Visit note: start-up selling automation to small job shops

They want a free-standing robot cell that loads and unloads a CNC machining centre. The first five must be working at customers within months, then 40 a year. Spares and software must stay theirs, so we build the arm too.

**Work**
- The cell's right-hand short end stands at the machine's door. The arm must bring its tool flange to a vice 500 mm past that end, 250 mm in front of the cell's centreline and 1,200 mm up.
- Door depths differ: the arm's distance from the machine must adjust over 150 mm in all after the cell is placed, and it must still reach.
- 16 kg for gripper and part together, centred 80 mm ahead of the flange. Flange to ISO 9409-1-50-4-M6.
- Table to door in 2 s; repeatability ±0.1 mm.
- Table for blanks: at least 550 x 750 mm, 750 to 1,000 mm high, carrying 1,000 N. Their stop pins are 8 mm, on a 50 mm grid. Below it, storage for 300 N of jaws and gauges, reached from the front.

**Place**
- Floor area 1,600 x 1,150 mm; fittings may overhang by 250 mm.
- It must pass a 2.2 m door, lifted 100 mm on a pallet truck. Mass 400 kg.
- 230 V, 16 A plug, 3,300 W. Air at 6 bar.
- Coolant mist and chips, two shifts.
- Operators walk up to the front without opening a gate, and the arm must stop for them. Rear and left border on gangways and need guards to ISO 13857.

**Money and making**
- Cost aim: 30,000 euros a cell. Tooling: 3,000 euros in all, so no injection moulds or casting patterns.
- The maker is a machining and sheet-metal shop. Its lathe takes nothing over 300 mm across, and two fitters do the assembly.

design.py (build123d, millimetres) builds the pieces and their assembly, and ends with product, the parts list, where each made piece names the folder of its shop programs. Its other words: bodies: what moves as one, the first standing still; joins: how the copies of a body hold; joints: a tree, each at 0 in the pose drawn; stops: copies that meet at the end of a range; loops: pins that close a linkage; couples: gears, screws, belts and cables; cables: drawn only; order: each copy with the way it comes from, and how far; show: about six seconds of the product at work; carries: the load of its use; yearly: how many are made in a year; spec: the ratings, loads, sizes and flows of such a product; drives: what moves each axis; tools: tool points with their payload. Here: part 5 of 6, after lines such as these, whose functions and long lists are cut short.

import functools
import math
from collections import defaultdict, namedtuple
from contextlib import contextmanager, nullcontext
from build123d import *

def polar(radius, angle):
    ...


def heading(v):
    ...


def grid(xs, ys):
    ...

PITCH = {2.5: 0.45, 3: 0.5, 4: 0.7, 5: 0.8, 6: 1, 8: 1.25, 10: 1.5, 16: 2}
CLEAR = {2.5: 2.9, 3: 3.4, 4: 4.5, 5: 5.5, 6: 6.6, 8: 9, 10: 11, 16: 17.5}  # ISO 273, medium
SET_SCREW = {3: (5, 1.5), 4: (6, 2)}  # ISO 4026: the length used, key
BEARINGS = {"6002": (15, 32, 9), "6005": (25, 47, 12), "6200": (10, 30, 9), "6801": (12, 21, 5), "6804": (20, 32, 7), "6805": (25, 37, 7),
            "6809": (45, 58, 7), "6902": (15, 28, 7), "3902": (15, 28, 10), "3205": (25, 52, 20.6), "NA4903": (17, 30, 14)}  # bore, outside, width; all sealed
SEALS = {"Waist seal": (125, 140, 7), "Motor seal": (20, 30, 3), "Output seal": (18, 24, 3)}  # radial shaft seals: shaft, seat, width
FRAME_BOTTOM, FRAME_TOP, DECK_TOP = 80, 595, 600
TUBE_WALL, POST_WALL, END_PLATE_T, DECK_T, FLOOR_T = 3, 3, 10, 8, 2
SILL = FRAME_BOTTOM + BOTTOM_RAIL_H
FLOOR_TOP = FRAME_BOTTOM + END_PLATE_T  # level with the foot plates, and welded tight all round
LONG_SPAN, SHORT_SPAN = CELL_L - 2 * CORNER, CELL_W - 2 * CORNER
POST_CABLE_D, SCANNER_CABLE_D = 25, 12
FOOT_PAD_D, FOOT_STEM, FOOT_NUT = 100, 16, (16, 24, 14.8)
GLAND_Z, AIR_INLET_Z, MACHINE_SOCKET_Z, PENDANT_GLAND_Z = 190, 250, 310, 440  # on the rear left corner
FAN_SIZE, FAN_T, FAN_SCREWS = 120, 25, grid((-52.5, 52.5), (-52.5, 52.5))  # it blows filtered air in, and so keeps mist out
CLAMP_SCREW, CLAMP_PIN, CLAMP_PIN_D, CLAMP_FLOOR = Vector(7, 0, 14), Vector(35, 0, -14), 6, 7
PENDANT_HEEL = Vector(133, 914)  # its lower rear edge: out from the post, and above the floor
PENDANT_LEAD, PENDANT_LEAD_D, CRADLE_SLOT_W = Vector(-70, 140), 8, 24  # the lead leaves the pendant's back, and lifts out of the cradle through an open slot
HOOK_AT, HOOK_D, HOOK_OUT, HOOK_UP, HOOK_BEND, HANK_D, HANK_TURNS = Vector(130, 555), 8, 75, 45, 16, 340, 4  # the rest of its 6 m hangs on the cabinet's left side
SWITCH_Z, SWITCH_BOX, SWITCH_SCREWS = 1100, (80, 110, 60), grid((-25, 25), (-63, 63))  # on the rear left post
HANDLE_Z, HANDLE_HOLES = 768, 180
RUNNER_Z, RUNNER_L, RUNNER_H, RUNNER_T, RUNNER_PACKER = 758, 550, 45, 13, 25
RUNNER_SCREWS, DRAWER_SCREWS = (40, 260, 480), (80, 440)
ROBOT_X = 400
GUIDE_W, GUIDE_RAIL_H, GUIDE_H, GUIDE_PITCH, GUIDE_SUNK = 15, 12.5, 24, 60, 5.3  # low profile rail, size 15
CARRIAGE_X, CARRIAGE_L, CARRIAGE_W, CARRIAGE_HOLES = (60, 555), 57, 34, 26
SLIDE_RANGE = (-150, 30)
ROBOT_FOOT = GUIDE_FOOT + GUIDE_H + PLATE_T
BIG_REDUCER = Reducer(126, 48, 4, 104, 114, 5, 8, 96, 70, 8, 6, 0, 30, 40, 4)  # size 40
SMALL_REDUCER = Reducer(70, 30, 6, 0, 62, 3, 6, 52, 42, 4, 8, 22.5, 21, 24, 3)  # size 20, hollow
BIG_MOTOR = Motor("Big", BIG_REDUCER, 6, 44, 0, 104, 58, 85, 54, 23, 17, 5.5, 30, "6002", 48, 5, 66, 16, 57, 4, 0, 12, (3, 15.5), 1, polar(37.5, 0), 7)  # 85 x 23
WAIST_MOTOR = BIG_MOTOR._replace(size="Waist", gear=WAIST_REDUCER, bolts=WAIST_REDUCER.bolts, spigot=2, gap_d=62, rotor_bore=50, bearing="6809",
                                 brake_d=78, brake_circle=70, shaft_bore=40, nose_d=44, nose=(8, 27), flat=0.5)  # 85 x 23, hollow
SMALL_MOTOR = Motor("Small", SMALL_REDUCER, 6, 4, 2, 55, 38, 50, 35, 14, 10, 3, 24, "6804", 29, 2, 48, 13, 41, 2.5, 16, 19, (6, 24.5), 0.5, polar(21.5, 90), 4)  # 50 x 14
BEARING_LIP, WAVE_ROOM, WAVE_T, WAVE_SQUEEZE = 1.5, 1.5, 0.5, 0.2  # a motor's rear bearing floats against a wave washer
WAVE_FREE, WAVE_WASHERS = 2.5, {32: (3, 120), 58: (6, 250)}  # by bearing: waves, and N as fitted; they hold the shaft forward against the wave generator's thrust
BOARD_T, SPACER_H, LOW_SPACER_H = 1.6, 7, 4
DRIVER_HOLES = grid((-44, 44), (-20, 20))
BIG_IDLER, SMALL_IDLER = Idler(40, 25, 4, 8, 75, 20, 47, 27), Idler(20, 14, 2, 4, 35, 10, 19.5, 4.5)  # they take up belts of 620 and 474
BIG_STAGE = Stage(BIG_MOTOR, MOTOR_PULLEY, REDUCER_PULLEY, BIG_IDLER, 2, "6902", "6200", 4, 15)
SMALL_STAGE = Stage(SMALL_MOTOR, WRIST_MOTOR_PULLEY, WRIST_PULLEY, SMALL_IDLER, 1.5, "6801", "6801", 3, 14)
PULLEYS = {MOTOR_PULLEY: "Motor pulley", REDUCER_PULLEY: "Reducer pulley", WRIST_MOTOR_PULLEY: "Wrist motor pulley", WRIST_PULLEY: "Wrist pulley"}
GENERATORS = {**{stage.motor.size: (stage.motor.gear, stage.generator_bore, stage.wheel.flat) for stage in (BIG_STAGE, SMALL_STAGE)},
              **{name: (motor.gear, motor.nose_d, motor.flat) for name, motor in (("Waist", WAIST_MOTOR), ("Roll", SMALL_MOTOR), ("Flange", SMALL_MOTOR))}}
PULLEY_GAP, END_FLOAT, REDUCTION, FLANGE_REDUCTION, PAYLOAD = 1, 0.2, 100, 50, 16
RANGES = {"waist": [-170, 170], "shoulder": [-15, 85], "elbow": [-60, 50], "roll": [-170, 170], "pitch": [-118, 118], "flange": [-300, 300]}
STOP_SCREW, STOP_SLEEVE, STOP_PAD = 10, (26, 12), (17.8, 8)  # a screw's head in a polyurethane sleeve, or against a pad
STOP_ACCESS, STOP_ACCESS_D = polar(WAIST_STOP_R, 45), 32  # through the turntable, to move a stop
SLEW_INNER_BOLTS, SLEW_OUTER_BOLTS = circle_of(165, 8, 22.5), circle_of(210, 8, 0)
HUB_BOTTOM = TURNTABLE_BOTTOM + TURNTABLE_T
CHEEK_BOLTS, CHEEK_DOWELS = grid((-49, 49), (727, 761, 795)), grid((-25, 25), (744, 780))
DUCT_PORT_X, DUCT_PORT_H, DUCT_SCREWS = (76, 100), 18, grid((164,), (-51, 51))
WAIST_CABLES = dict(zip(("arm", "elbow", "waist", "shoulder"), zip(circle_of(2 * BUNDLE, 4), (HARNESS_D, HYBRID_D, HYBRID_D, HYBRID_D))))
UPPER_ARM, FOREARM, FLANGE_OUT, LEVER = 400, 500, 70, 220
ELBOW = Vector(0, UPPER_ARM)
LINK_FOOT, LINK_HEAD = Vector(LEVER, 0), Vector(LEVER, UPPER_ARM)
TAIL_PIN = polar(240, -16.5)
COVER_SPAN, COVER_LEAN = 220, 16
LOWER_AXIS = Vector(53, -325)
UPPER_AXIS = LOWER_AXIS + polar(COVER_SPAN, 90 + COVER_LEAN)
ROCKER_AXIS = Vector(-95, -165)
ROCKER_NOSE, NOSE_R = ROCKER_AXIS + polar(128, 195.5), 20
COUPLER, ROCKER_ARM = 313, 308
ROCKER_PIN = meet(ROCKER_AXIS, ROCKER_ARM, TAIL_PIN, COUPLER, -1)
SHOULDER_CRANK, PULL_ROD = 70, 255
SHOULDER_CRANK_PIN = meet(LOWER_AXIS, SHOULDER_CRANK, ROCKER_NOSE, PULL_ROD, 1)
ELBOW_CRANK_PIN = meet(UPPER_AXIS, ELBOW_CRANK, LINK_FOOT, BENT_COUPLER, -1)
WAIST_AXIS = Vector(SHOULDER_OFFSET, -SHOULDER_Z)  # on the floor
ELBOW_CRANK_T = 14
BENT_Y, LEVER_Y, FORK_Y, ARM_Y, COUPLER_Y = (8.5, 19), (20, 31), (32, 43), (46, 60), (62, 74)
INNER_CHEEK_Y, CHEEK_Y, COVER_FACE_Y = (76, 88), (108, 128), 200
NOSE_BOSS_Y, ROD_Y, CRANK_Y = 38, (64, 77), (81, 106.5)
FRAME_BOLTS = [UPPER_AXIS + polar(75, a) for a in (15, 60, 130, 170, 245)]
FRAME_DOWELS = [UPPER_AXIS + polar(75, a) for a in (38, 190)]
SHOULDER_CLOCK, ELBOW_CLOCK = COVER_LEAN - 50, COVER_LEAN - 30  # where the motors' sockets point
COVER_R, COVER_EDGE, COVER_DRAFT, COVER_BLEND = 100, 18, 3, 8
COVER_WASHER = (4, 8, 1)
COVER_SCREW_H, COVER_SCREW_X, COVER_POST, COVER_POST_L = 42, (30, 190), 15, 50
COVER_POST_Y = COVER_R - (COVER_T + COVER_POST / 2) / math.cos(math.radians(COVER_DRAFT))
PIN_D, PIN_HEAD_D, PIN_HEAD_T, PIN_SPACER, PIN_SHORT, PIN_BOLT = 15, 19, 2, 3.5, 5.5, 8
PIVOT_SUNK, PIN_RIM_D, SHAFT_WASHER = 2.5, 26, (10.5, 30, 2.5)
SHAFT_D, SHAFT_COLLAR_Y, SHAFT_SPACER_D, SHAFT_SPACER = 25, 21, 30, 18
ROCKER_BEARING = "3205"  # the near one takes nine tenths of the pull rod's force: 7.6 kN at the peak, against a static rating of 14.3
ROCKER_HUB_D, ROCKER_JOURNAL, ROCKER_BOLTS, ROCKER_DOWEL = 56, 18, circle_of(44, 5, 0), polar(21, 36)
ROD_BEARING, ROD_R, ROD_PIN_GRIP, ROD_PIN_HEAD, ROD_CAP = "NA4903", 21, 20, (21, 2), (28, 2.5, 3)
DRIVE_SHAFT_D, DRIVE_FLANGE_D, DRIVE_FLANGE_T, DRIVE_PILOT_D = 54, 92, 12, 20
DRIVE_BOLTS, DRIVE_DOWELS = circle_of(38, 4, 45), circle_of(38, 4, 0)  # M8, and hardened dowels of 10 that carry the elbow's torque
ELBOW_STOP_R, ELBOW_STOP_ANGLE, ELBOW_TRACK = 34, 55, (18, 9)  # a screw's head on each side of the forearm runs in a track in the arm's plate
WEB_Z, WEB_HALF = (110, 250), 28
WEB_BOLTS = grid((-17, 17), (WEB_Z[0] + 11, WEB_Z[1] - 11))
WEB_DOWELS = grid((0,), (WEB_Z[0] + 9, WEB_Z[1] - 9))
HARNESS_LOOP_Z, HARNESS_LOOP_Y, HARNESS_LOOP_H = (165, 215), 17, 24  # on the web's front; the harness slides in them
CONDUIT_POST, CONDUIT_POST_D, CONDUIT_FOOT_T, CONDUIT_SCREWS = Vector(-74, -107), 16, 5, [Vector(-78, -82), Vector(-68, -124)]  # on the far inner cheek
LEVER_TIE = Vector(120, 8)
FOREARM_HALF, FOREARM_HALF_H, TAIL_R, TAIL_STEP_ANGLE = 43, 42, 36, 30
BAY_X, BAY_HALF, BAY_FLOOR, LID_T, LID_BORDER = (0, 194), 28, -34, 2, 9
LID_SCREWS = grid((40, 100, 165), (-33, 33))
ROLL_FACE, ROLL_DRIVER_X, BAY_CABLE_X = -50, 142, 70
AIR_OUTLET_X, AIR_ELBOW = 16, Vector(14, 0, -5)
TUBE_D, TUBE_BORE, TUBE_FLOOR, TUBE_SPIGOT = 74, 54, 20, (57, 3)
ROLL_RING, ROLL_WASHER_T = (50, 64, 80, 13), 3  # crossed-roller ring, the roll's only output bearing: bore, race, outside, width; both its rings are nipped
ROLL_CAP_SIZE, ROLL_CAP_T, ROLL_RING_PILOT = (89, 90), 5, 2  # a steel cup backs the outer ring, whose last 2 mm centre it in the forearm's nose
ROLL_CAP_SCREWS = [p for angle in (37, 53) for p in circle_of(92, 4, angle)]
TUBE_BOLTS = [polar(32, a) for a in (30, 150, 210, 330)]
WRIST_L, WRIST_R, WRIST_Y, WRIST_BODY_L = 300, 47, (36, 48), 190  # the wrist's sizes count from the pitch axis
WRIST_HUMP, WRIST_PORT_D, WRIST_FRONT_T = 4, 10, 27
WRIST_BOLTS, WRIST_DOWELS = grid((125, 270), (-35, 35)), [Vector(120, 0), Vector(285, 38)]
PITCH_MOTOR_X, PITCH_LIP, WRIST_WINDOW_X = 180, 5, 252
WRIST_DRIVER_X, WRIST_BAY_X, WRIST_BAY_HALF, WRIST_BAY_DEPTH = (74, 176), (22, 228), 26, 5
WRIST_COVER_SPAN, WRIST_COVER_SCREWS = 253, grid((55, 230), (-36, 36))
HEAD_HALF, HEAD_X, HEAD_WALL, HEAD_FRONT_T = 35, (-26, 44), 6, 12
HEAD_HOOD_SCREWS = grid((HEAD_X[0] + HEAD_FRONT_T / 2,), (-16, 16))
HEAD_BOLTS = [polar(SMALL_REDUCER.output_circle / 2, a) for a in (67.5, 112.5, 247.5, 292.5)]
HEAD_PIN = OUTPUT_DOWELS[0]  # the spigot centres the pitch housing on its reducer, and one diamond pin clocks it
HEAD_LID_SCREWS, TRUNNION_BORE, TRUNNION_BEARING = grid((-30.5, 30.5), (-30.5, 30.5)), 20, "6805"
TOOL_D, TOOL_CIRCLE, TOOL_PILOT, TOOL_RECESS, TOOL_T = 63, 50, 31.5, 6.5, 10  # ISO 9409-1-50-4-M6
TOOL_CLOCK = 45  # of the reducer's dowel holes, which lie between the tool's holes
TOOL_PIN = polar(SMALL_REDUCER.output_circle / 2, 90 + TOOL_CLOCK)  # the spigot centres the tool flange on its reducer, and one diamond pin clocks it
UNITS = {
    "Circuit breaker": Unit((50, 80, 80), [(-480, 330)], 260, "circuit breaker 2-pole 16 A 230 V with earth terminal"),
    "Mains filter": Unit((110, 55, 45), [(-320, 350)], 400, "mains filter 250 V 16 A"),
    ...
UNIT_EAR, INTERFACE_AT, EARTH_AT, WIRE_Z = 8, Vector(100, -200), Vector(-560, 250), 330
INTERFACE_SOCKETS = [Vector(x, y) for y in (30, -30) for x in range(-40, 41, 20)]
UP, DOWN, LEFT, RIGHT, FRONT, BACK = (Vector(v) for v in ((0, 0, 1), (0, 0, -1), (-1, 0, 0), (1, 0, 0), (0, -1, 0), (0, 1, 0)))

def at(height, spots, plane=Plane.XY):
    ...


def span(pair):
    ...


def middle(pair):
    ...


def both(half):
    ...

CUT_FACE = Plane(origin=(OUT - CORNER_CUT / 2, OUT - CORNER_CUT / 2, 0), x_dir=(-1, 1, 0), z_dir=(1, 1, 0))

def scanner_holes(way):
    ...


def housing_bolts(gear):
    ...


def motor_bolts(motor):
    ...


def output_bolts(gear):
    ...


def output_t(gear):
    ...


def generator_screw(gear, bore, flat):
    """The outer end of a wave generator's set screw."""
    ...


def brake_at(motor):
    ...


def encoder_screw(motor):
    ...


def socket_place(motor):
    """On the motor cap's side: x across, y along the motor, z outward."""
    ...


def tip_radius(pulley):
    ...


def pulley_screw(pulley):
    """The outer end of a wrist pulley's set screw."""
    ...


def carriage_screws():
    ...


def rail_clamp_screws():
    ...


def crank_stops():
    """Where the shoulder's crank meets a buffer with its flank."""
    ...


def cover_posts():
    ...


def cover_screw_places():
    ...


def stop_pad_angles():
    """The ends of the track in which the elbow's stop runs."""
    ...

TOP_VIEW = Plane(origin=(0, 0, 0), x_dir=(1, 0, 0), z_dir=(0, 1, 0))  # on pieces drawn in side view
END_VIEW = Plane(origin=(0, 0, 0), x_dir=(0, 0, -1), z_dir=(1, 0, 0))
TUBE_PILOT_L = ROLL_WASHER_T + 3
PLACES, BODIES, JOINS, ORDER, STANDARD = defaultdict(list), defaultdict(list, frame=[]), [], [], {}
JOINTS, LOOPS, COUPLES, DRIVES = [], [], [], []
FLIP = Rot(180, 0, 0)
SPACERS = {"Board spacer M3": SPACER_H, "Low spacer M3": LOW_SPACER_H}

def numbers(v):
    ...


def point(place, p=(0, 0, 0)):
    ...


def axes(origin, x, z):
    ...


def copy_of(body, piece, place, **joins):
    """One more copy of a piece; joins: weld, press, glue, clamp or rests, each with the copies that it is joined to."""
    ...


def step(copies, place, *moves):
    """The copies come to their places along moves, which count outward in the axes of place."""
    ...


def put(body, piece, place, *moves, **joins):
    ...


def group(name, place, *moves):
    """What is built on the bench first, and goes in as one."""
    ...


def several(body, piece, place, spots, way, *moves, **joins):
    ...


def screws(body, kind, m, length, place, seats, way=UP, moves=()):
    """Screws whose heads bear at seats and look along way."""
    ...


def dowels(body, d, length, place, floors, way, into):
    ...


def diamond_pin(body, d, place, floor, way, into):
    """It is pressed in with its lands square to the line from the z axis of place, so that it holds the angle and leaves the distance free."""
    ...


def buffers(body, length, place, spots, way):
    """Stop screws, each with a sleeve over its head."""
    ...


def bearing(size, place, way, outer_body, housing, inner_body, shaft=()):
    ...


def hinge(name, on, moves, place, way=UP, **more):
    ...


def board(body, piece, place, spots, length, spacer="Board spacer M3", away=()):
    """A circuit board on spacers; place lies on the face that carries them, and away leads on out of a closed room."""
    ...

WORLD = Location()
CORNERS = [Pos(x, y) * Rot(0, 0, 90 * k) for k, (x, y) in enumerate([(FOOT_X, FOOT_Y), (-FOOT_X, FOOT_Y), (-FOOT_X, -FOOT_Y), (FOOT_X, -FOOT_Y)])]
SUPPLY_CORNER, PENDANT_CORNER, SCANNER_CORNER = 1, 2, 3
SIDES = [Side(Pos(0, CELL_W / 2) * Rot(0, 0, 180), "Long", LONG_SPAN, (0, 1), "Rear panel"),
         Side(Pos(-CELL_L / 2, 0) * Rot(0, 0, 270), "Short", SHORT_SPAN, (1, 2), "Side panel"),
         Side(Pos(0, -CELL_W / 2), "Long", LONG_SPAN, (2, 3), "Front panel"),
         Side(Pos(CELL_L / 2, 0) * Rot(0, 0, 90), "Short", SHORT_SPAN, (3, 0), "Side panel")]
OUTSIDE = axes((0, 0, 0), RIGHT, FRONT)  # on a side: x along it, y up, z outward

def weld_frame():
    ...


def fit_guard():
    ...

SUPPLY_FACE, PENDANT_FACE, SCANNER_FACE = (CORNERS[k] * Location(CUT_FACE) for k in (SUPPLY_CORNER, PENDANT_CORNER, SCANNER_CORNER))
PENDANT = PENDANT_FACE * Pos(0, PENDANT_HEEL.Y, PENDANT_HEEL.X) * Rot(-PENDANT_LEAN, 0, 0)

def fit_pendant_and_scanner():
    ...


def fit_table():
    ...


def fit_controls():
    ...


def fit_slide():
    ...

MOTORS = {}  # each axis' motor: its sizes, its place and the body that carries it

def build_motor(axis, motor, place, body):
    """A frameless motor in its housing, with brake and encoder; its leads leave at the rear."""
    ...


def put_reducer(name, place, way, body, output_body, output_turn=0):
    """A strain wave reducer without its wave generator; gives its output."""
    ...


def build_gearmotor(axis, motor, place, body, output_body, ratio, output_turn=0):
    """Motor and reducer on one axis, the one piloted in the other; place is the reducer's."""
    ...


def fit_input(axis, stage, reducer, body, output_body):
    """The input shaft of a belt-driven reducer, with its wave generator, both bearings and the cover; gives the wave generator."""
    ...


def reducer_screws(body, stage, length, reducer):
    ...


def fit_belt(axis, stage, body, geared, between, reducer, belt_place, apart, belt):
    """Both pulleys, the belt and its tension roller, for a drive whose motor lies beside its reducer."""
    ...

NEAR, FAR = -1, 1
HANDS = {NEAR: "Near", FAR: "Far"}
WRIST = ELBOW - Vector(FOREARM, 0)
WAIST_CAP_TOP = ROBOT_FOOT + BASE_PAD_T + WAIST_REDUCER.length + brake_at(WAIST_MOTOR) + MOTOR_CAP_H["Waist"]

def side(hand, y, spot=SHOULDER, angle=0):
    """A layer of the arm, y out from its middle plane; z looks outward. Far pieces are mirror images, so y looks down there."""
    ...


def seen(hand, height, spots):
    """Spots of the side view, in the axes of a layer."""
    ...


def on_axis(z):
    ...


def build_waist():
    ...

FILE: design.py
def build_wrist():
    gear, t, centre = SMALL_REDUCER, span(WRIST_Y), side(NEAR, 0, WRIST)
    near, far, ends = side(NEAR, WRIST_Y[0], WRIST), side(FAR, WRIST_Y[0], WRIST), centre * Location(END_VIEW)
    body = put("wrist", "Wrist body", centre, LEFT * 50)
    screws("wrist", "Cap", 5, 20, ends, at(WRIST_L - 12, TUBE_BOLTS), DOWN)
    for port, spot in zip(("Gripper port", "Tool socket", "Wrist plug", "Gripper port"), at(WRIST_L - WRIST_BODY_L, TUBE_BOLTS)):
        several("wrist", port, ends, [spot], DOWN, DOWN * 25, press=body)
    for hand, plate in ((NEAR, near), (FAR, far)):
        dowels("wrist", 6, 12, plate, seen(hand, -6.5, WRIST_DOWELS), UP, body)
    with group("pitch drive", near, UP * 120):
        reducer, motor = side(NEAR, HEAD_HALF, WRIST), near * Pos(PITCH_MOTOR_X, 0, t + SMALL_MOTOR.flange_t) * FLIP
        put("wrist", "Drive side plate", near)
        driven = put_reducer("Small", reducer, UP, "wrist", "pitch housing")
        with group("pitch motor", motor, DOWN * 80):
            build_motor("pitch", SMALL_MOTOR, motor, "wrist")
        screws("wrist", "Cap", 3, 12, motor, motor_bolts(SMALL_MOTOR), DOWN)
        with group("pitch housing", centre, DOWN * 20):
            housing = put("pitch housing", "Pitch housing", centre)
            diamond_pin("pitch housing", 5, centre, HEAD_PIN + UP * (HEAD_HALF - 5.5), UP, housing)
        screws("pitch housing", "Cap", 4, 14, centre, at(HEAD_HALF - HEAD_WALL, HEAD_BOLTS), DOWN)
        several("pitch housing", "Head plug", centre, at(-HEAD_HALF, HEAD_BOLTS), DOWN, DOWN * 20, press=housing)
        output = ends * Pos(0, 0, TOOL_T - FLANGE_OUT)
        with group("flange drive", output, DOWN * 80):
            build_gearmotor("flange", SMALL_MOTOR, output * Rot(0, 0, 30), "pitch housing", "flange", FLANGE_REDUCTION, -30 - TOOL_CLOCK)
        screws("pitch housing", "Cap", 3, 35, output * Rot(0, 0, 30), at(gear.nose, housing_bolts(gear)), DOWN)
        with group("tool flange", output, DOWN * 20):
            flange = put("flange", "Tool flange", output * FLIP)
            diamond_pin("flange", 5, output * FLIP, TOOL_PIN + UP * 5.5, DOWN, flange)
        screws("flange", "Cap", 4, 14, output * FLIP, at(TOOL_T - 4.5, output_bolts(gear)[::2]))
        put("pitch housing", "Pitch lid", ends * Pos(0, 0, HEAD_X[1]), UP * 20, RIGHT * 100)
        screws("pitch housing", "Button", 3, 8, ends, at(HEAD_X[1] + LID_T, HEAD_LID_SCREWS))
        put("pitch housing", "Pitch hood", centre, BACK * 30)
        screws("pitch housing", "Cap", 3, 10, centre * Location(TOP_VIEW), at(HEAD_HALF + 4, HEAD_HOOD_SCREWS), UP, [UP * 40])
    with group("cable side", far, UP * 30):  # pressed on by the inner ring, while an anvil backs the pitch housing through the reducer, which is still open
        plate = put("wrist", "Cable side plate", far)
        bearing(TRUNNION_BEARING, far, DOWN, "wrist", plate, "pitch housing", housing)
    put("pitch housing", "Trunnion insert", far * Pos(0, 0, BEARINGS[TRUNNION_BEARING][2]), UP * 20, press=housing)
    for plate in (near, far):
        screws("wrist", "Sunk", 5, 20, plate, at(t, WRIST_BOLTS))
    between = [fit_input("pitch", SMALL_STAGE, reducer, "wrist", "pitch housing"), driven]
    reducer_screws("wrist", SMALL_STAGE, 30, reducer)
    fit_belt("pitch", SMALL_STAGE, "wrist", "pitch", between, reducer, near, PITCH_MOTOR_X, "Wrist belt")
    for hand, plate in ((NEAR, near), (FAR, far)):
        for x in WRIST_DRIVER_X * (hand == FAR):
            board("wrist", "Driver board", plate * Pos(x, 0, t - WRIST_BAY_DEPTH), DRIVER_HOLES, 12, "Low spacer M3")
        with group(f"{HANDS[hand].lower()} wrist cover", plate, UP * 40):
            cover = put("wrist", "Wrist cover", plate * Pos(0, 0, t))
            put("wrist", "Wrist gasket", plate * Pos(0, 0, t), DOWN * 10, glue=cover)
        screws("wrist", "Cap", 3, 25, plate, at(t + 16, WRIST_COVER_SCREWS))
    hinge("pitch", "wrist", "pitch housing", centre, range=RANGES["pitch"])
    hinge("flange", "pitch housing", "flange", output, DOWN, range=RANGES["flange"])


def build_forearm():
    gear, centre = SMALL_REDUCER, side(NEAR, 0, ELBOW)
    output, top = centre * Location(END_VIEW) * Pos(0, 0, ROLL_FACE), centre * Location(TOP_VIEW)
    housing = put("forearm", "Forearm housing", centre)
    put("forearm", "Harness gland", top * Pos(BAY_CABLE_X, 0, -FOREARM_HALF_H) * FLIP, UP * 20)
    put("forearm", "Lock nut M20", top * Pos(BAY_CABLE_X, 0, BAY_FLOOR))
    with group("roll drive", output, DOWN * 130):
        build_gearmotor("roll", SMALL_MOTOR, output * Rot(0, 0, 30), "forearm", "wrist", REDUCTION, -30)
    screws("forearm", "Cap", 3, 35, output * Rot(0, 0, 30), at(gear.nose, housing_bolts(gear)), DOWN)
    board("forearm", "Driver board", top * Pos(ROLL_DRIVER_X, 0, BAY_FLOOR), DRIVER_HOLES, 16)
    lid = top * Pos(0, 0, FOREARM_HALF_H - LID_T)
    with group("forearm lid", lid, UP * 20):
        put("forearm", "Forearm lid", lid)
        put("forearm", "Air outlet", lid * Pos(AIR_OUTLET_X, 0), DOWN * 25)
        put("forearm", "Lock nut M8", lid * Pos(AIR_OUTLET_X, 0, LID_T), UP * 25)
    screws("forearm", "Button", 3, 8, top, at(FOREARM_HALF_H, LID_SCREWS))
    tube, width = output * FLIP * Pos(0, 0, ROLL_WASHER_T), ROLL_RING[3]
    put("wrist", "Roll washer", output * FLIP, UP * 30)
    step([copy_of("forearm", "Roll ring outer", tube), copy_of("wrist", "Roll ring inner", tube)], tube, UP * 30)
    put("forearm", "Roll cap", tube, UP * 30)
    screws("forearm", "Button", 5, 25, tube, at(width + ROLL_CAP_T, ROLL_CAP_SCREWS))
    with group("forearm tube", tube, UP * 40):
        shaft = put("wrist", "Forearm tube", tube)
        put("wrist", "Guard bearing", tube * Pos(0, 0, -TUBE_PILOT_L), DOWN * 20, press=shaft)
    screws("wrist", "Cap", 4, 30, tube, at(TUBE_FLOOR, output_bolts(gear)))
    build_wrist()
    for hand in HANDS:
        pivot = side(hand, ARM_Y[0] - PIN_SPACER - BEARINGS["3902"][2], ELBOW)
        with group(f"{HANDS[hand].lower()} elbow pivot", pivot, UP * 70):  # the seat is blind: the pin goes into its bearing first, and a tube presses both in by the outer ring
            rings = bearing("3902", pivot, UP, "forearm", housing, "upper arm")
            put("upper arm", "Elbow pin", side(hand, ARM_Y[0], ELBOW), UP * 20, press=rings[1])
        screws("forearm", "Cap", STOP_SCREW, 16, side(hand, FOREARM_HALF, ELBOW), seen(hand, 0, [polar(ELBOW_STOP_R, ELBOW_STOP_ANGLE)]))
        bearing("6902", side(hand, LEVER_Y[0] + BEARING_LIP, LINK_HEAD), UP, "forearm", housing, "rear link")
        if hand == NEAR:
            put("rear link", "Head sleeve", side(FAR, -LEVER_Y[0] - BEARING_LIP, LINK_HEAD), UP * 60)
    hinge("roll", "forearm", "wrist", output, DOWN, range=RANGES["roll"])


def fit_pivot(place, body, plate, pin_body):
    """A bearing in its plate, with the pin and the spacer that a coupler is screwed to; place lies under the pin's head."""
    rings = bearing("3902", place, DOWN, body, plate, pin_body)
    put(pin_body, "Pivot pin", place, DOWN * 25, press=rings[1])
    put(pin_body, "Pin spacer", place * Pos(0, 0, BEARINGS["3902"][2]), UP * 15)


ROD_ENDS = {"rocker": side(NEAR, ARM_Y[1], ROCKER_NOSE), "shoulder crank": side(NEAR, CRANK_Y[0], SHOULDER_CRANK_PIN) * FLIP}  # z looks toward the rod


def fit_rod_pin(body, plate):
    put(body, "Rod pin", ROD_ENDS[body] * Pos(0, 0, -ROD_PIN_GRIP), DOWN * 45, press=plate)
    put(body, "Rod spacer", ROD_ENDS[body], UP * 20)


def cap_rod_pin(body):
    end = ROD_ENDS[body] * Pos(0, 0, PIN_SPACER + BEARINGS[ROD_BEARING][2])
    put(body, "Rod cap", end, UP * 10)
    screws(body, "Sunk", 6, 16, end, [(0, 0, ROD_CAP[1])])


def build_elbow_linkage():
    """The crank, the bent couplers and the two levers on the shoulder's shaft."""
    width, lean = BEARINGS["6902"][2], heading(LINK_FOOT - ELBOW_CRANK_PIN)
    crank_place = side(FAR, -ELBOW_CRANK_T / 2, UPPER_AXIS, heading(ELBOW_CRANK_PIN - UPPER_AXIS))
    crank = put("elbow crank", "Elbow crank", crank_place)
    rings = bearing("3902", side(FAR, -BEARINGS["3902"][2] / 2, ELBOW_CRANK_PIN), UP, "elbow crank", crank, "bent couplers")
    put("bent couplers", "Crank pin", side(NEAR, 0, ELBOW_CRANK_PIN), UP * 30, press=rings[1])
    inner = FORK_Y[0] - 2 * (PIN_SPACER + width)
    for hand in (FAR, NEAR):
        put("bent couplers", "Pin spacer", side(hand, BENT_Y[0] - PIN_SPACER, ELBOW_CRANK_PIN), UP * 20)
        place = side(hand, BENT_Y[0], ELBOW_CRANK_PIN, lean)
        with group(f"{HANDS[hand].lower()} bent coupler", place, UP * 30):
            coupler = put("bent couplers", f"{HANDS[hand]} bent coupler", place)
            bearing("6902", side(hand, inner, LINK_FOOT), UP, "bent couplers", coupler, "rear link")
        screws("bent couplers", "Sunk", 8, 16, place, [(0, 0, span(BENT_Y))])
        put("rear link", "Pin spacer", side(hand, inner + width, LINK_FOOT), UP * 20)
        if hand == FAR:
            put("rear link", "Foot sleeve", side(NEAR, -inner, LINK_FOOT), UP * 30)
    for hand in (FAR, NEAR):
        place = side(hand, LEVER_Y[0])
        with group(f"{HANDS[hand].lower()} lever", place, UP * 80):
            lever = put("lever", f"{HANDS[hand]} lever", place)
            rings = bearing("6805", side(hand, SHAFT_COLLAR_Y), UP, "lever", lever, "turret")
            bearing("6902", side(hand, LEVER_Y[0] + BEARING_LIP, LINK_FOOT), UP, "lever", lever, "rear link")
        if hand == FAR:
            put("turret", "Shoulder shaft", side(NEAR, 0), UP * 130)
            put("lever", "Lever tie", side(NEAR, 0, LEVER_TIE), UP * 50)
        screws("lever", "Sunk", 6, 20, place, seen(hand, span(LEVER_Y), [LEVER_TIE]))
        put("turret", "Shaft spacer", side(hand, ARM_Y[0] - SHAFT_SPACER), UP * 70)
    hinge("elbow crank", "turret", "elbow crank", side(FAR, CHEEK_Y[1], UPPER_AXIS))
    hinge("bent couplers", "elbow crank", "bent couplers", side(NEAR, 0, ELBOW_CRANK_PIN))
    hinge("lever", "turret", "lever", side(NEAR, 0))


def build_upper_arm():
    t = span(ARM_Y)
    for hand in (FAR, NEAR):
        place = side(hand, ARM_Y[0])
        with group(f"{HANDS[hand].lower()} arm plate", place, UP * 60):
            plate = put("upper arm", f"{HANDS[hand]} arm plate", place)
            bearing("6005", place, DOWN, "upper arm", plate, "turret")
            fit_pivot(side(hand, ARM_Y[0] + PIVOT_SUNK, TAIL_PIN), "upper arm", plate, f"{HANDS[hand].lower()} coupler")
            dowels("upper arm", 8, 14, place, seen(hand, 7, WEB_DOWELS), DOWN, plate)
            pads = [ELBOW + polar(ELBOW_STOP_R, angle) for angle in stop_pad_angles()]
            several("upper arm", "Stop pad", place, seen(hand, ELBOW_TRACK[1], pads), DOWN, DOWN * 15, glue=plate)
        if hand == FAR:
            with group("arm web", side(NEAR, 0), UP * 100):
                put("upper arm", "Arm web", side(NEAR, 0))
                for z in HARNESS_LOOP_Z:
                    loop = side(NEAR, 0) * axes((-WEB_HALF, z, -HARNESS_LOOP_Y), UP, LEFT)
                    put("upper arm", "Harness loop", loop, UP * 10)
                    screws("upper arm", "Button", 5, 8, loop, [(0, 0, 2)])
            with group("forearm", side(NEAR, 0), UP * 100):
                build_forearm()
        screws("upper arm", "Sunk", 6, 25, place, seen(hand, t, WEB_BOLTS))
        screws("upper arm", "Sunk", 8, 20, place, seen(hand, t, [ELBOW]))
        put("turret", "Shaft spacer", side(hand, INNER_CHEEK_Y[0] - SHAFT_SPACER), UP * 40)
    hinge("shoulder", "turret", "upper arm", side(NEAR, 0), range=RANGES["shoulder"])
    hinge("elbow", "upper arm", "forearm", side(NEAR, 0, ELBOW), range=RANGES["elbow"])


def fit_rear_link():
    for spot in (LINK_FOOT, LINK_HEAD):
        for hand in HANDS:
            put("rear link", "Pin spacer", side(hand, FORK_Y[0] - PIN_SPACER, spot), UP * 20)
    put("rear link", "Rear link", side(NEAR, 0, LINK_FOOT), RIGHT * 100)
    for spot in (LINK_FOOT, LINK_HEAD):
        put("rear link", "Link pin", side(NEAR, 0, spot), DOWN * 90)
        screws("rear link", "Sunk", 8, 20, side(NEAR, FORK_Y[1], spot), [(0, 0, 0)])
    hinge("rear link", "forearm", "rear link", side(NEAR, 0, LINK_HEAD))
    for body in ("lever", "bent couplers"):
        LOOPS.append({"between": [body, "rear link"], "at": numbers(side(NEAR, 0, LINK_FOOT).position), "axis": numbers(FRONT)})


def fit_rocker():
    t = span(ARM_Y)
    for hand in (FAR, NEAR):
        body, place = f"{HANDS[hand].lower()} coupler", side(hand, COUPLER_Y[0], ROCKER_PIN, heading(TAIL_PIN - ROCKER_PIN))
        put(body, "Coupler", place, UP * 30)
        if hand == FAR:
            with group("rocker", side(NEAR, 0), UP * 12, Vector(-300, -300)):
                shaft = put("rocker", "Rocker shaft", side(NEAR, 0, ROCKER_AXIS))
                for way in HANDS:
                    arm = side(way, ARM_Y[0], ROCKER_AXIS)
                    dowels("rocker", 8, 20, arm, seen(way, -7.5, [ROCKER_DOWEL]), UP, shaft)
                    with group(f"{HANDS[way].lower()} rocker", arm, UP * 60):
                        rocker = put("rocker", f"{HANDS[way]} rocker", arm)
                        fit_pivot(side(way, ARM_Y[0] + PIVOT_SUNK, ROCKER_PIN), "rocker", rocker, f"{HANDS[way].lower()} coupler")
                        if way == NEAR:
                            fit_rod_pin("rocker", rocker)
                    screws("rocker", "Cap", 6, 25, arm, at(t, ROCKER_BOLTS))
                    put("rocker", "Shaft spacer", side(way, ARM_Y[1], ROCKER_AXIS), UP * 40)
        screws(body, "Sunk", 8, 20, place, at(span(COUPLER_Y), [(0, 0), (COUPLER, 0)]))
        hinge(body, "upper arm", body, side(hand, middle(ARM_Y), TAIL_PIN))
        LOOPS.append({"between": ["rocker", body], "at": numbers(side(hand, middle(ARM_Y), ROCKER_PIN).position), "axis": numbers(FRONT)})
    hinge("rocker", "turret", "rocker", side(NEAR, 0, ROCKER_AXIS))
    return shaft


def build_linkage():
    build_elbow_linkage()
    build_upper_arm()
    fit_rear_link()
    rocker_shaft = fit_rocker()
    for hand in (FAR, NEAR):
        place, full = side(hand, INNER_CHEEK_Y[0]), CHEEK_Y[0] - INNER_CHEEK_Y[0]
        with group(f"{HANDS[hand].lower()} inner cheek", place, UP * 40):
            cheek = put("turret", f"{HANDS[hand]} inner cheek", place)
            bearing(ROCKER_BEARING, side(hand, ARM_Y[1] + SHAFT_SPACER, ROCKER_AXIS), DOWN, "turret", cheek, "rocker", rocker_shaft)
            dowels("turret", 10, 28, place, seen(hand, full - 9.5, FRAME_DOWELS), UP, cheek)
        put("turret", "Washer M10", side(hand, INNER_CHEEK_Y[1]), UP * 30)
        screws("turret", "Cap", 10, 20, side(hand, INNER_CHEEK_Y[1] + SHAFT_WASHER[2]), [(0, 0, 0)])
        if hand == FAR:
            put("turret", "Harness conduit", side(NEAR, 0), LEFT * 340)
            screws("turret", "Cap", 5, 16, side(NEAR, 0), at(CONDUIT_FOOT_T - INNER_CHEEK_Y[0], CONDUIT_SCREWS))


def cover_place(hand):
    return side(hand, CHEEK_Y[1], LOWER_AXIS, 90 + COVER_LEAN)


def build_cheek(hand):
    put("turret", f"{HANDS[hand]} cheek", side(hand, CHEEK_Y[0]))
    for x in COVER_SCREW_X:
        for way in (-1, 1):
            put("turret", "Cover post", cover_place(hand) * Pos(x, way * COVER_POST_Y) * Rot(0, 0, 90 * way) * Rot(0, -COVER_DRAFT, 0), UP * 20)
    screws("turret", "Sunk", 5, 30, side(hand, CHEEK_Y[0]), seen(hand, 0, cover_posts()), DOWN)


def big_reducer(hand):
    return side(hand, CHEEK_Y[1] - BIG_REDUCER.nose, LOWER_AXIS if hand == NEAR else UPPER_AXIS, COVER_LEAN)


def big_motor(hand):
    return side(hand, CHEEK_Y[1] + BIG_MOTOR.flange_t, *((UPPER_AXIS, SHOULDER_CLOCK) if hand == NEAR else (LOWER_AXIS, ELBOW_CLOCK))) * FLIP


def bolt_cheek(hand):
    place = side(hand, CHEEK_Y[1])
    screws("turret", "Sunk", 8, 35, place, seen(hand, 0, [WAIST_AXIS + p for p in CHEEK_BOLTS]))


def build_turret():
    gear, between = BIG_REDUCER, {}
    for hand in HANDS:
        dowels("turret", 10, 28, side(hand, CHEEK_Y[0]), seen(hand, -9.5, [WAIST_AXIS + p for p in CHEEK_DOWELS]), UP, "Hub-1")
    with group("far cheek", side(FAR, 0), UP * 40):
        build_cheek(FAR)
    bolt_cheek(FAR)
    with group("linkage", side(NEAR, 0), UP * 30, BACK * 400):
        build_linkage()
    screws("turret", "Cap", 8, 35, side(FAR, CHEEK_Y[1]), seen(FAR, 0, FRAME_BOLTS))
    turn = heading(ELBOW_CRANK_PIN - UPPER_AXIS)
    with group("elbow reducer", big_reducer(FAR), UP * 150):
        driven = put_reducer("Big", big_reducer(FAR), UP, "turret", "elbow crank", COVER_LEAN - turn)
        place = side(FAR, ELBOW_CRANK_T / 2, UPPER_AXIS, turn)
        shaft = put("elbow crank", "Drive shaft", place, DOWN * 20)
        screws("elbow crank", "Cap", 8, 25, side(FAR, CHEEK_Y[1] - gear.nose - DRIVE_FLANGE_T, UPPER_AXIS, turn), output_bolts(gear), DOWN)
        several("elbow crank", "Hardened dowel", place, at(14.5, DRIVE_DOWELS), DOWN, DOWN * 30, press=shaft)
    between[FAR] = [fit_input("elbow", BIG_STAGE, big_reducer(FAR), "turret", "elbow crank"), driven]
    reducer_screws("turret", BIG_STAGE, 60, big_reducer(FAR))
    screws("elbow crank", "Cap", 8, 30, place, at(-ELBOW_CRANK_T, DRIVE_BOLTS), DOWN)
    turn, rod = heading(SHOULDER_CRANK_PIN - LOWER_AXIS), side(NEAR, ROD_Y[0], SHOULDER_CRANK_PIN, heading(ROCKER_NOSE - SHOULDER_CRANK_PIN))
    with group("near cheek", side(NEAR, 0), UP * 150):
        build_cheek(NEAR)
        buffers("turret", 16, side(NEAR, CHEEK_Y[0]), crank_stops(), DOWN)
        driven = put_reducer("Big", big_reducer(NEAR), UP, "turret", "shoulder crank", turn - COVER_LEAN)
        between[NEAR] = [fit_input("shoulder", BIG_STAGE, big_reducer(NEAR), "turret", "shoulder crank"), driven]
        reducer_screws("turret", BIG_STAGE, 60, big_reducer(NEAR))
        place = side(NEAR, CRANK_Y[0], LOWER_AXIS, turn)
        with group("shoulder crank", place, DOWN * 50):
            fit_rod_pin("shoulder crank", put("shoulder crank", "Shoulder crank", place))
        screws("shoulder crank", "Cap", 8, 35, big_reducer(NEAR) * Rot(0, 0, turn - COVER_LEAN), at(-22, output_bolts(gear)), DOWN)
        with group("pull rod", rod, DOWN * 30):
            eyes = put("pull rod", "Pull rod", rod)
            for x, body in ((0, "shoulder crank"), (PULL_ROD, "rocker")):
                bearing(ROD_BEARING, rod * Pos(x, 0, (span(ROD_Y) - BEARINGS[ROD_BEARING][2]) / 2), UP, "pull rod", eyes, body)
        cap_rod_pin("shoulder crank")
    bolt_cheek(NEAR)
    screws("turret", "Cap", 8, 35, side(NEAR, CHEEK_Y[1]), seen(NEAR, 0, FRAME_BOLTS))
    cap_rod_pin("rocker")
    put("turret", "Cable duct", on_axis(HUB_BOTTOM), RIGHT * 200)
    screws("turret", "Cap", 4, 12, on_axis(HUB_BOTTOM), at(4, DUCT_SCREWS))
    hinge("shoulder crank", "turret", "shoulder crank", big_reducer(NEAR))
    hinge("pull rod", "rocker", "pull rod", side(NEAR, middle(ROD_Y), ROCKER_NOSE))
    LOOPS.append({"between": ["pull rod", "shoulder crank"], "at": numbers(side(NEAR, middle(ROD_Y), SHOULDER_CRANK_PIN).position), "axis": numbers(FRONT)})
    for hand, axis in ((NEAR, "shoulder"), (FAR, "elbow")):
        motor = big_motor(hand)
        with group(f"{axis} motor", motor, DOWN * 80):
            build_motor(axis, BIG_MOTOR, motor, "turret")
        screws("turret", "Cap", 5, 60, motor, motor_bolts(BIG_MOTOR), DOWN)
        if hand == NEAR:
            put("turret", "Window plug", side(NEAR, CHEEK_Y[1], UPPER_AXIS, SHOULDER_CLOCK), UP * 80, press="Near cheek-1")
        belt = side(hand, 0, UPPER_AXIS, COVER_LEAN - 90) if hand == NEAR else side(hand, 0, LOWER_AXIS, COVER_LEAN + 90)
        fit_belt(axis, BIG_STAGE, "turret", f"{axis} crank", between[hand], big_reducer(hand), belt, COVER_SPAN, "Drive belt")
        put("turret", "Drive cover", cover_place(hand))
        for place in cover_screw_places():
            put("turret", "Cover washer", cover_place(hand) * Location(place), UP * 10)
            screws("turret", "Button", 4, 12, cover_place(hand) * Location(place), [(0, 0, COVER_WASHER[2])])


weld_frame()
STOPS = fit_slide()
fit_table()
with group("robot", WORLD, UP * 3, RIGHT * 900):
    build_waist()
    build_turret()
screws("carriage", "Cap", 4, 20, on_axis(ROBOT_FOOT), at(-5, carriage_screws() + rail_clamp_screws()))
fit_guard()
fit_pendant_and_scanner()
fit_controls()


# ================================================================ pieces
STEEL, SHEET, ALLOY, SHAFTING = "mild steel S235", "steel DC01", "aluminium 6061-T6", "steel C45"
GREY, BLACK, SLATE, BLUE = "#6e6e6c paint", "#262626 paint", "#4a525a paint", "#1616c0"
TABLE_BLACK, ARM_GREY, DEEP_BLUE = "#262626 anodised", "#6f6f6a anodised", "#0c0c8c anodised"

MADE = [
    (STEEL, GREY, ["Long top rail", "Short top rail", "Long bottom rail", "Short bottom rail", "Cross member", "Corner", "Scanner corner", "Foot plate",
                   "Corner top", "Deck", "Lock tab", "Post foot", "Post", "Pendant post", "Post cap", "Header lug", "Pendant strip", "Pendant gusset",
                   "Pendant cradle", "Cradle cheek", "Scanner bracket", "Panel stop", "Supply corner", "Switch post", "Cable hook", "Deck rim"]),
    (STEEL, "blackened steel", ["Stop pin"]),
    ("structural steel S355", GREY, ["Scanner hood", "Roll cap"]),
    ("stainless steel 304", "steel", ["Cable guard", "Waist guard", "Drain pipe"]),
    (SHEET, GREY, ["Cabinet floor", "Post back", "Short header", "Long seal frame", "Short seal frame"]),
    (SHEET, BLACK, ["Long header", "Front panel", "Side panel", "Rear panel"]),
    (SHEET, SLATE, ["Drawer tray", "Drawer back", "Drawer front"]),
    ("PC", "clear", ["Long pane", "Short pane"]),
    (ALLOY, TABLE_BLACK, ["Grid plate", "Right wall", "Middle wall", "Left wall", "Runner packer", "Robot plate", "Rim bar"]),
    (ALLOY, f"{BLUE} anodised", ["Collar"]),
    (ALLOY, DEEP_BLUE, ["Near arm plate", "Far arm plate", "Arm web"]),
    (ALLOY, ARM_GREY, ["Base", "Turntable", "Hub", "Near cheek", "Far cheek", "Near inner cheek", "Far inner cheek", "Near rocker", "Far rocker", "Coupler",
                       "Pull rod", "Shoulder crank", "Elbow crank", "Near bent coupler", "Far bent coupler", "Near lever", "Far lever", "Lever tie", "Rear link",
                       "Forearm housing", "Forearm lid", "Forearm tube", "Wrist body", "Drive side plate", "Cable side plate", "Pitch housing", "Pitch lid"]),
    (ALLOY, "aluminium", ["Big motor housing", "Waist motor housing", "Small motor housing", "Big end shield", "Waist end shield", "Small end shield",
                          "Big input cover", "Small input cover", "Cover post", "Big idler post", "Small idler post"]),
    (SHAFTING, "blackened steel", ["Big motor shaft", "Small motor shaft", "Big input shaft", "Small input shaft", "Pivot pin", "Elbow pin", "Crank pin", "Link pin",
                                   "Pin spacer", "Head sleeve", "Foot sleeve", "Shaft spacer", "Shoulder shaft", "Rocker shaft", "Drive shaft", "Tool flange",
                                   "Waist motor shaft", "Rod pin", "Rod spacer", "Rod cap", "Roll washer", "Stop lug"]),
    ("rubber EPDM", "black rubber", ["Wrist gasket"]),
    ("ABS", f"{BLUE} plastic", ["Drive cover"]),
    ("PA12", f"{BLUE} plastic", ["Wrist cover"]),
    ("PA12", "#6f6f6a plastic", ["Cable duct", "Motor cap", "Waist motor cap", "Guard bush", "Harness conduit", "Pitch hood"]),
    ("FR4", "green plastic", ["Driver board", "Interface board"]),
]


def threads(mouths, way, m, depth, male=False, pitch=None):
    return [{"male": male, "d": m, "pitch": pitch or PITCH[m], "from": numbers(Vector(p)), "to": numbers(Vector(p) + way * depth)} for p in mouths]


def bought(name, finish, grams, holes=None, material=None):
    return {"bought": name, "finish": finish, "grams": grams, **({"threads": holes} if holes else {}), **({"material": material} if material else {})}


def reducer_parts(prefix, name, grams):
    gear, bore, flat = GENERATORS[prefix]
    tapped_holes = threads(output_bolts(gear), UP, gear.output_bolt, output_t(gear) - 2)
    set_hole = threads([generator_screw(gear, bore, flat)], LEFT, gear.set_screw, SET_SCREW[gear.set_screw][0])
    return {f"{prefix} reducer": bought(name, "blackened steel", grams[0]), f"{prefix} reducer output": bought(name, "steel", grams[1], tapped_holes),
            f"{prefix} wave generator": bought(name, "steel", grams[2], set_hole)}


def motor_parts(motor, name, brake, grams):
    size, set_hole = motor.size, threads([encoder_screw(motor)], LEFT, 3, SET_SCREW[3][0])
    encoder = f"hollow multi-turn absolute kit encoder {motor.brake_d} across, bore {motor.nose_d}, 17 + 16 bit, battery-free, 5 V 0.5 W"
    return {f"{size} stator": bought(name, "copper", grams[0]), f"{size} rotor": bought(name, "steel", grams[1]),
            f"{size} brake": bought(brake, "zinc steel", grams[2]), f"{size} brake disc": bought(brake, "steel", grams[3]),
            f"{size} encoder": bought(encoder, "black plastic", grams[4]), f"{size} encoder hub": bought(encoder, "aluminium", grams[5], set_hole)}


def pulley_part(pulley, grams):
    name = f"timing pulley HTD {pulley.pitch}M, {pulley.teeth} teeth, {pulley.belt} wide, {'flanged' if pulley.flanged else 'plain'}, D bore {pulley.bore}"
    screw, mouth = pulley_screw(pulley), pulley_screw(pulley).X if pulley.flanged else tip_radius(pulley)
    return bought(name, "aluminium", grams, threads([(mouth, 0, screw.Z)], LEFT, 3, mouth - screw.X + SET_SCREW[3][0]) * (pulley.pitch == 3))


# Blanking plugs: hole, length, and whether they lie flush.
PLUGS = {"Corner plug": (CLEAR[FOOT_STEM], END_PLATE_T, False), "Turntable plug": (STOP_ACCESS_D, 8, False),
         "Wrist plug": (WRIST_PORT_D, 8, False), "Head plug": (8, HEAD_WALL - 1, True)}
OWN_BEARINGS = {"3902": ("full-complement double-row ball bearing 3902-2RS, 15 x 28 x 10", 8, 15), "6809": ("ball bearing 6809-2RS, 45 x 58 x 7", 14, 26),
                "3205": ("double-row angular contact ball bearing 3205-2RS, 25 x 52 x 20.6, static rating 14.3 kN", 65, 115),
                "NA4903": ("needle roller bearing NA4903-2RS, 17 x 30 x 14, static rating 11 kN", 13, 27)}
ORIGIN = [(0, 0, 0)]
RUNNER, GUIDE = "ball-bearing drawer slide 550 mm, 45 kg, with hold-in detent", "profile rail guide size 15, 780 mm, with two carriages and hand clamp"
SLEWING_RING, TEACH_PENDANT = "crossed-roller slewing bearing 150 x 225 x 25.4, sealed", "touch pendant 13.3 inch 24 V 15 W with emergency stop, enabling switch and 6 m lead"
PANE_CLAMP, CARRIAGE_SQUARE = "glass clamp 45 x 45 with safety pin for 6 mm panes, zinc die-cast", both(CARRIAGE_HOLES / 2)
BOUGHT = {
    **reducer_parts("Big", "flat strain wave reducer size 40, 100:1, with output bearing", (2000, 1150, 450)),
    **reducer_parts("Waist", "hollow flat strain wave reducer size 40, 100:1, without bearings", (1500, 750, 400)),
    **reducer_parts("Small", "flat strain wave reducer size 20, 100:1, with output bearing", (340, 210, 70)),
    **reducer_parts("Roll", "hollow flat strain wave reducer size 20, 100:1, without bearings", (270, 150, 65)),
    **reducer_parts("Flange", "hollow flat strain wave reducer size 20, 50:1, with output bearing", (340, 210, 65)),
    **motor_parts(BIG_MOTOR, "frameless servo motor 85 x 23, 48 V 750 W, 2.3 N m, 3100 rpm", "spring-applied brake 24 V 10 W, 3 N m", (550, 270, 320, 30, 35, 10)),
    **motor_parts(WAIST_MOTOR, "frameless servo motor 85 x 23 with a bore of 50, 48 V 750 W, 2.3 N m, 3100 rpm", "hollow spring-applied brake 24 V 10 W, 3 N m",
                  (480, 170, 280, 60, 35, 22)),
    **motor_parts(SMALL_MOTOR, "frameless servo motor 50 x 14, 48 V 260 W, 0.5 N m, 5000 rpm", "spring-applied brake 24 V 6 W, 0.6 N m", (95, 50, 110, 12, 18, 10)),
    **{f"{ring} ring {size}": {"bought": f"BEARING {size}"} for size in BEARINGS if size not in OWN_BEARINGS for ring in ("Inner", "Outer")},
    **{f"{ring} ring {size}": bought(name, "steel", g) for size, (name, *grams) in OWN_BEARINGS.items() for ring, g in zip(("Inner", "Outer"), grams)},
    **{f"Roll ring {ring}": bought("crossed-roller bearing 50 x 80 x 13, sealed, static rating 20 kN", "steel", 140) for ring in ("inner", "outer")},
    **{f"Wave washer {d}": {**bought(f"wave spring washer for a ball bearing of {d}, {WAVE_T} thick, {waves} waves, {WAVE_FREE} high, {force} N at {WAVE_ROOM}",
                                     "steel", d / 40, material="spring steel"), "flexible": True} for d, (waves, force) in WAVE_WASHERS.items()},
    **{f"{size} idler {part}": bought(f"eccentric belt tension roller {idler.d} across, throw {idler.throw}, with ball bearings", "steel", g)
       for size, idler, grams in (("Big", BIG_IDLER, (50, 70)), ("Small", SMALL_IDLER, (7, 8))) for part, g in zip(("hub", "roller"), grams)},
    **{name: pulley_part(pulley, grams) for (pulley, name), grams in zip(PULLEYS.items(), (85, 155, 22, 19))},
    "Pulley washer": bought("washer ISO 7093 M5", "zinc steel", 1.5, material="steel"),
    "Hardened dowel": bought("hardened dowel pin ISO 8734 10 x 26", "steel", 16, material="steel"),
    "Diamond pin 5": bought("hardened and ground diamond locating pin 5 x 10, shank 5 p6", "steel", 1.2, material="steel"),
    "Diamond pin 8": bought("hardened and ground diamond locating pin 8 x 14, small head, shank 10 p6", "steel", 6.3, material="steel"),
    "Stop sleeve": bought("polyurethane buffer sleeve 16 x 26 x 12, 90 Shore A", "black rubber", 5, material="rubber"),
    "Stop pin sleeve": bought("polyurethane buffer sleeve 18 x 28 x 24, 90 Shore A", "black rubber", 10, material="rubber"),
    **{name: bought("radial shaft seal {} x {} x {}, NBR".format(*size), "black rubber", round(size[0] * (size[1] - size[0]) * size[2] / 400, 1), material="rubber NBR")
       for name, size in SEALS.items()},
    "Type plate": bought("self-adhesive type plate 56 x 30", TABLE_BLACK, 4.5, material=ALLOY),
    "Guard bearing": bought("polymer plain bearing 15 x 17 x 10", "grey plastic", 0.7, material="acetal (POM)"),
    "Waist insert": bought("slit sealing insert 42 across, for four cables of 12 to 14", "black rubber", 9, material="rubber NBR"),
    "Trunnion insert": bought("slit sealing insert 20 across, for two cables of 2.5 to 4", "black rubber", 2, material="rubber NBR"),
    "Window plug": bought("rectangular blanking plug for a hole of 60 x 38", "black rubber", 7, material="rubber EPDM"),
    "Stop pad": bought("polyurethane buffer 18 x 8, 95 Shore A", "black rubber", 2.5, material="rubber"),
    "Motor socket": bought("snap-in hybrid panel socket, keyed: 3 contacts of 30 A, 8 of 2 A", "black plastic", 9, material="PA6"),
    "Harness loop": bought("stand-off cable guide loop for 14 mm, with screw foot", "black plastic", 5, material="PA6"),
    "Harness gland": bought("elbow cable gland M20, 90 degrees, with strain relief, IP68", "black plastic", 20, threads(ORIGIN, DOWN, 20, 14, True, 1.5)),
    "Gripper port": bought("press-in push-in union, 10 across, for 4 mm tube", "brass", 9),
    "Tool socket": bought("press-in panel socket M8, 4 poles, 24 V 2 A, IP67", "brass", 8),
    "Machine socket": bought("panel socket M20, 19 poles, 24 V 2 A, IP67", "zinc steel", 40, threads(ORIGIN, DOWN, 20, 14, True, 1.5)),
    "Brush entry": bought("brush cable entry 220 x 40 with raised rim and gasket", "black plastic", 90),
    **{name: bought(f"blanking plug for a hole of {hole:g}", "black rubber", round(hole**2 * length / 1000, 1), material="rubber EPDM") for name, (hole, length, _) in PLUGS.items()},
    "Drive belt": bought("timing belt HTD 620-5M-15", "black rubber", 35, material="rubber"),
    "Wrist belt": bought("timing belt HTD 474-3M-6", "black rubber", 7, material="rubber"),
    "Slewing ring inner": bought(SLEWING_RING, "steel", 1900, threads(SLEW_INNER_BOLTS, UP, 6, 14)),
    "Slewing ring outer": bought(SLEWING_RING, "steel", 1950),
    "Guide rail": bought(GUIDE, "blackened steel", 1130),
    "Carriage": bought(GUIDE, "blackened steel", 180, threads(at(GUIDE_H, grid(CARRIAGE_SQUARE, CARRIAGE_SQUARE)), DOWN, 4, 8)),
    "Rail clamp": bought(GUIDE, "blackened steel", 320, threads(at(GUIDE_H, grid((0,), CARRIAGE_SQUARE)), DOWN, 4, 8)),
    "Runner channel": bought(RUNNER, "zinc steel", 400),
    "Runner bar": bought(RUNNER, "zinc steel", 350, threads(at(5, grid(DRAWER_SCREWS, (0,))), UP, 4, RUNNER_T - 5)),
    "Handle": bought("bow handle 180 mm, M6", "#8a8a86 plastic", 110, threads(grid(both(HANDLE_HOLES / 2), (0,)), UP, 6, 14)),
    "Drawer switch": bought("inductive safety switch 24 V 0.5 W, range 8 mm, on its foot", "black plastic", 90),
    "Levelling foot": bought("levelling foot 100 mm, M16 x 90", "#77777a paint", 620, threads([(0, 0, 32)], UP, FOOT_STEM, 93, male=True)),
    "Nut M16": {"bought": "ISO4032 M16"},
    "Washer M10": bought("washer ISO 7093 M10", "zinc steel", 12, material="steel"),
    "Lock nut M16": bought("lock nut M16 x 1.5", "zinc steel", 6, threads(ORIGIN, UP, 16, 4, pitch=1.5)),
    "Lock nut M20": bought("lock nut M20 x 1.5", "zinc steel", 7, threads(ORIGIN, UP, 20, 4, pitch=1.5)),
    **{name: bought(f"spacer sleeve 3.2 x 6 x {height}", "brass", round(0.17 * height, 1)) for name, height in SPACERS.items()},
    "Clamp body": bought(PANE_CLAMP, BLACK, 110, threads([CLAMP_SCREW + Vector(0, -7, 0)], BACK, 5, 14)),
    "Clamp cap": bought(PANE_CLAMP, BLACK, 60),
    "Clamp liner": bought(PANE_CLAMP, "black rubber", 9, material="rubber EPDM"),
    "Panel lock": bought("screw lock M8 with square key", "chrome", 28, threads(ORIGIN, DOWN, 8, 14, male=True)),
    "Main switch": bought("enclosed main switch 2-pole 230 V 20 A, lockable, IP65, with earth terminal", "red plastic", 260),
    "Cable gland": bought("cable gland M16 with strain relief", "grey plastic", 8, threads(ORIGIN, DOWN, 16, 14, True, 1.5)),
    "Scanner grommet": bought(f"push-in grommet for a hole of {SCANNER_CABLE_D}", "black rubber", 1, material="rubber"),
    "Post insert": bought("sealing insert 25 across, for two cables of 3", "black rubber", 5, material="rubber NBR"),
    "Switch post insert": bought("sealing insert 25 across, for four cables of 3 to 9", "black rubber", 4, material="rubber NBR"),
    **{f"{size} panel seal": bought(f"self-adhesive lip seal 20 high, oil-resistant, {metres} m", "black rubber", round(65 * metres), material="rubber NBR")
       for size, metres in (("Long", 2.8), ("Short", 2))},
    "Cover washer": bought("rubber washer 4 x 8 x 1, captive on its screw", "black rubber", 0.1, material="rubber EPDM"),
    "Earth stud": bought("earth weld stud M6 with toothed lock washer, ring lug and nut", "zinc steel", 8, material="steel"),
    "Mains plug": bought("mains plug IEC 60309, 230 V 16 A, with earth", "#1e50b4 plastic", 130),
    "Air inlet": bought("bulkhead push-in union M16 for 8 mm tube", "brass", 35, threads(ORIGIN, DOWN, 16, 14, True, 1.5)),
    "Air outlet": bought("self-sealing bulkhead push-in elbow M8 x 0.75 for 4 mm tube", "#6f6f6a paint", 8, threads(ORIGIN, UP, 8, 7, True, 0.75)),
    "Lock nut M8": bought("lock nut M8 x 0.75", "zinc steel", 1, threads(ORIGIN, UP, 8, 3, pitch=0.75)),
    "Fan": bought("fan 120 mm 24 V 5 W", "black plastic", 160),
    "Status light": bought("LED status light 24 V 2 W", f"{BLUE} plastic", 18),
    "Pendant": bought(TEACH_PENDANT, "white plastic", 1900),
    "Stop button": bought(TEACH_PENDANT, "red plastic", 30),
    "Safety scanner": bought("safety laser scanner 275 degrees, 24 V 4 W, with lead and M12 plug", "black plastic", 670,
                             [t for way in (LEFT, RIGHT) for t in threads(scanner_holes(way), way, 5, 10)]),
    **{name: bought(unit.bought, "grey plastic", unit.grams) for name, unit in UNITS.items()},
}
BOUGHT["Inlet filter"]["threads"] = threads(at(UNITS["Inlet filter"].size[2], FAN_SCREWS), DOWN, 4, 8)
PIECES = {**{name: {"folder": name.lower().replace(" ", "_"), "material": material, "finish": finish} for material, finish, names in MADE for name in names},
          **BOUGHT, **STANDARD}
PIECES["Rear panel"]["folder"] = PIECES["Front panel"]["folder"]


# ================================================================ cables, all
# Mains 230 V 16 A: plug, gland in the fixed corner, main switch on the post, circuit breaker, filter, both supplies; the floor and each panel have an earth stud.
# 48 V 62 A from the drive supply, its plus through two monitored contactors in series and the precharge unit, which also drains the link when they open:
#   three servo drives (25 A, 70 A peak, each with its 24 V brake output), the braking resistor, and the arm terminal. From it each of the arm's three
#   driver boards (6 A, 12 A peak, pulsing its brake down to 24 V) has its own slow 10 A fuse and 2 x 1 mm2 pair, on two 8.5 A contacts a pole.
#   Its minus is never switched, and is bonded to the 0 V of the 24 V and to earth.
# 24 V 10 A from the logic supply, fused on the interface board: computer and pendant, safety controller with scanner and drawer switch, lights, fan,
#   air unit, fieldbus module, the servo drives' logic and brakes, and through the arm terminal (1 A) the driver boards' processors and encoders.
# The fieldbus module works the valve block, reads the pressure switch, feeds and reads the tool socket, and talks to the machine tool (door, chuck, cycle start).
# The robot unplugs at its socket block, whose clamps take the pull. Its four torsion cables twist from there to the insert in the waist motor's cap.
# Waist, shoulder and elbow: one hybrid cable each (3 x 2.5 mm2, brake pair, encoder pairs) to the socket in the motor's cap.
# The arm's harness is a sleeve round eight high-flex lines of 4: three power pairs, the bus lead, the tool's lead, two air tubes for the gripper and one to blow off.
#   It lies still in its conduit. From the mouth it bends in the open between the arm's plates, and slides in the web's loops to share its slack with the elbow's bow.
# Roll, pitch and flange: the bus lead (CAN pair, 24 V, 0 V, brake release) runs from board to board; from each a lead goes to its winding and brake, and one to
#   its encoder. What crosses the roll or the pitch lies in a coil about that axis, tied at both ends, which winds and unwinds instead of twisting.
# The stop button, the enabling switch, the scanner, the drawer switch and the machine tool's stop circuit go to the safety controller. It lets the drives brake
#   for half a second, then drops both contactors and the STO inputs, and with the 48 V the wrist's brakes. All drives stay on the bus; to free a person,
#   the safety controller feeds the brake release core (24 V 1 A) while the enabling switch is held. The encoders count turns without power.
class Bow(Vector):
    """A point that a cable passes in an even curve."""


def cable(d, *runs, finish="black rubber"):
    """A cable through corners, bent round each at three diameters; a run is a body and the corners that lie on it."""
    corners = [(body, p if isinstance(p, Bow) else Vector(p)) for body, *points in runs for p in points]
    ways = [(b - a).normalized() for (_, a), (_, b) in zip(corners, corners[1:])]
    through = [(*corners[0], ways[0])]
    for (body, p), come, go in zip(corners[1:], ways, ways[1:]):
        reach = 3 * d * math.tan(math.radians(come.get_angle(go)) / 2)
        if isinstance(p, Bow):
            through.append((body, p, (come + go).normalized()))
        else:
            through += [(body, p - come * reach, come), (body, p + go * reach, go)] if reach > 0.5 else [(body, p, go)]
    through.append((*corners[-1], ways[-1]))
    return {"d": d, "finish": finish, "through": [[body, [round(c, 1) for c in p], numbers(way)] for body, p, way in through]}


def coil(place, start, knots):
    """Round the z axis of a place, through knots (angle from the start, radius, height)."""
    return [Bow(point(place, polar(radius, start + angle) + UP * z)) for angle, radius, z in knots]


def wound(knot, angle, z):
    """The knots of a helix that runs on from one knot, to an angle and a height."""
    steps = round((angle - knot[0]) / 45)
    return [(knot[0] + (angle - knot[0]) * k / steps, knot[1], knot[2] + (z - knot[2]) * k / steps) for k in range(1, steps + 1)]


def terminal(unit, along, row=1, copy=0):
    """A point on one of a unit's two terminal rows, and the one above it where its wire turns."""
    (length, width, height), (x, y) = UNITS[unit].size, UNITS[unit].places[copy]
    top = Vector(x + along * (length / 2 - 10), y + row * (width / 2 - 8), FLOOR_TOP + height)
    return [top, Vector(top.X, top.Y, WIRE_Z)]


def socket(k):
    """One of the interface board's two rows of sockets."""
    top = INTERFACE_AT + INTERFACE_SOCKETS[k] + UP * (FLOOR_TOP + SPACER_H + BOARD_T)
    return [top, Vector(top.X, top.Y, WIRE_Z)]


def wire(d, start, end, finish="black rubber"):
    return cable(d, ("frame", *start, *end[::-1]), finish=finish)


def on_panel(side, spot, *depths):
    return [point(side.place * Pos(0, 0, SILL) * OUTSIDE, (spot.X, spot.Y, -depth)) for depth in depths]


def at_supply(*spots):
    """Points at the rear left corner: height, and how far out from its cut face."""
    return [point(SUPPLY_FACE, (0, z, out)) for z, out in spots]


def up_post(k, top, spot):
    place = CORNERS[k] * Pos(spot)
    return [point(place, (-200, -200, WIRE_Z + 60)), point(place, (0, 0, WIRE_Z + 60)), point(place, (0, 0, top))]


def to_switch(spot):
    """Up the post, and into the switch's back."""
    return [point(CORNERS[SUPPLY_CORNER], spot + UP * SWITCH_Z), point(SUPPLY_FACE, (spot.dot(CUT_FACE.x_dir), SWITCH_Z, 0))]


def pendant_lead():
    """Round the post, down to the hank on its hook, and on to the gland."""
    left, radius, (x, y, _) = SIDES[1].place * OUTSIDE, HANK_D / 2, PENDANT_LEAD
    hank, first = left * Pos(HOOK_AT + Vector(0, (HOOK_D + PENDANT_LEAD_D) / 2 - radius)), (0, radius, 52)
    start = [point(PENDANT, (x, y, z)) for z in (0, -30)] + [point(left, (SHORT_SPAN / 2 + 20, z, 12)) for z in (PENDANT_HEEL.Y + 100, DECK_TOP)]
    knots = [first, *wound(first, 360 * HANK_TURNS, 8)]
    end = [point(left, (-SHORT_SPAN / 2 - 60, PENDANT_GLAND_Z, 60)), *at_supply((PENDANT_GLAND_Z, 70), (PENDANT_GLAND_Z, -80))]
    return cable(PENDANT_LEAD_D, ("frame", *start, *coil(hank, 90, knots), *end))


def up_the_waist(along, name):
    """From the socket block, through the brush entry and the waist's guard tube."""
    spot = lambda z: WAIST_CABLES[name][0] + Vector(ROBOT_X, 0, z)
    return [("frame", *terminal("Robot sockets", along), spot(WIRE_Z) + RIGHT * middle(SLIDE_RANGE)), ("carriage", spot(DECK_TOP - 70), spot(ROBOT_FOOT)),
            ("turret", spot(WAIST_CAP_TOP - 12))]


def motor_port(axis, *outs):
    """Points in front of a motor's socket, counted from its mouth."""
    motor, place, _ = MOTORS[axis]
    return [point(place * Pos(0, 0, brake_at(motor)) * Location(socket_place(motor)), (0, 0, 6 + out)) for out in outs]
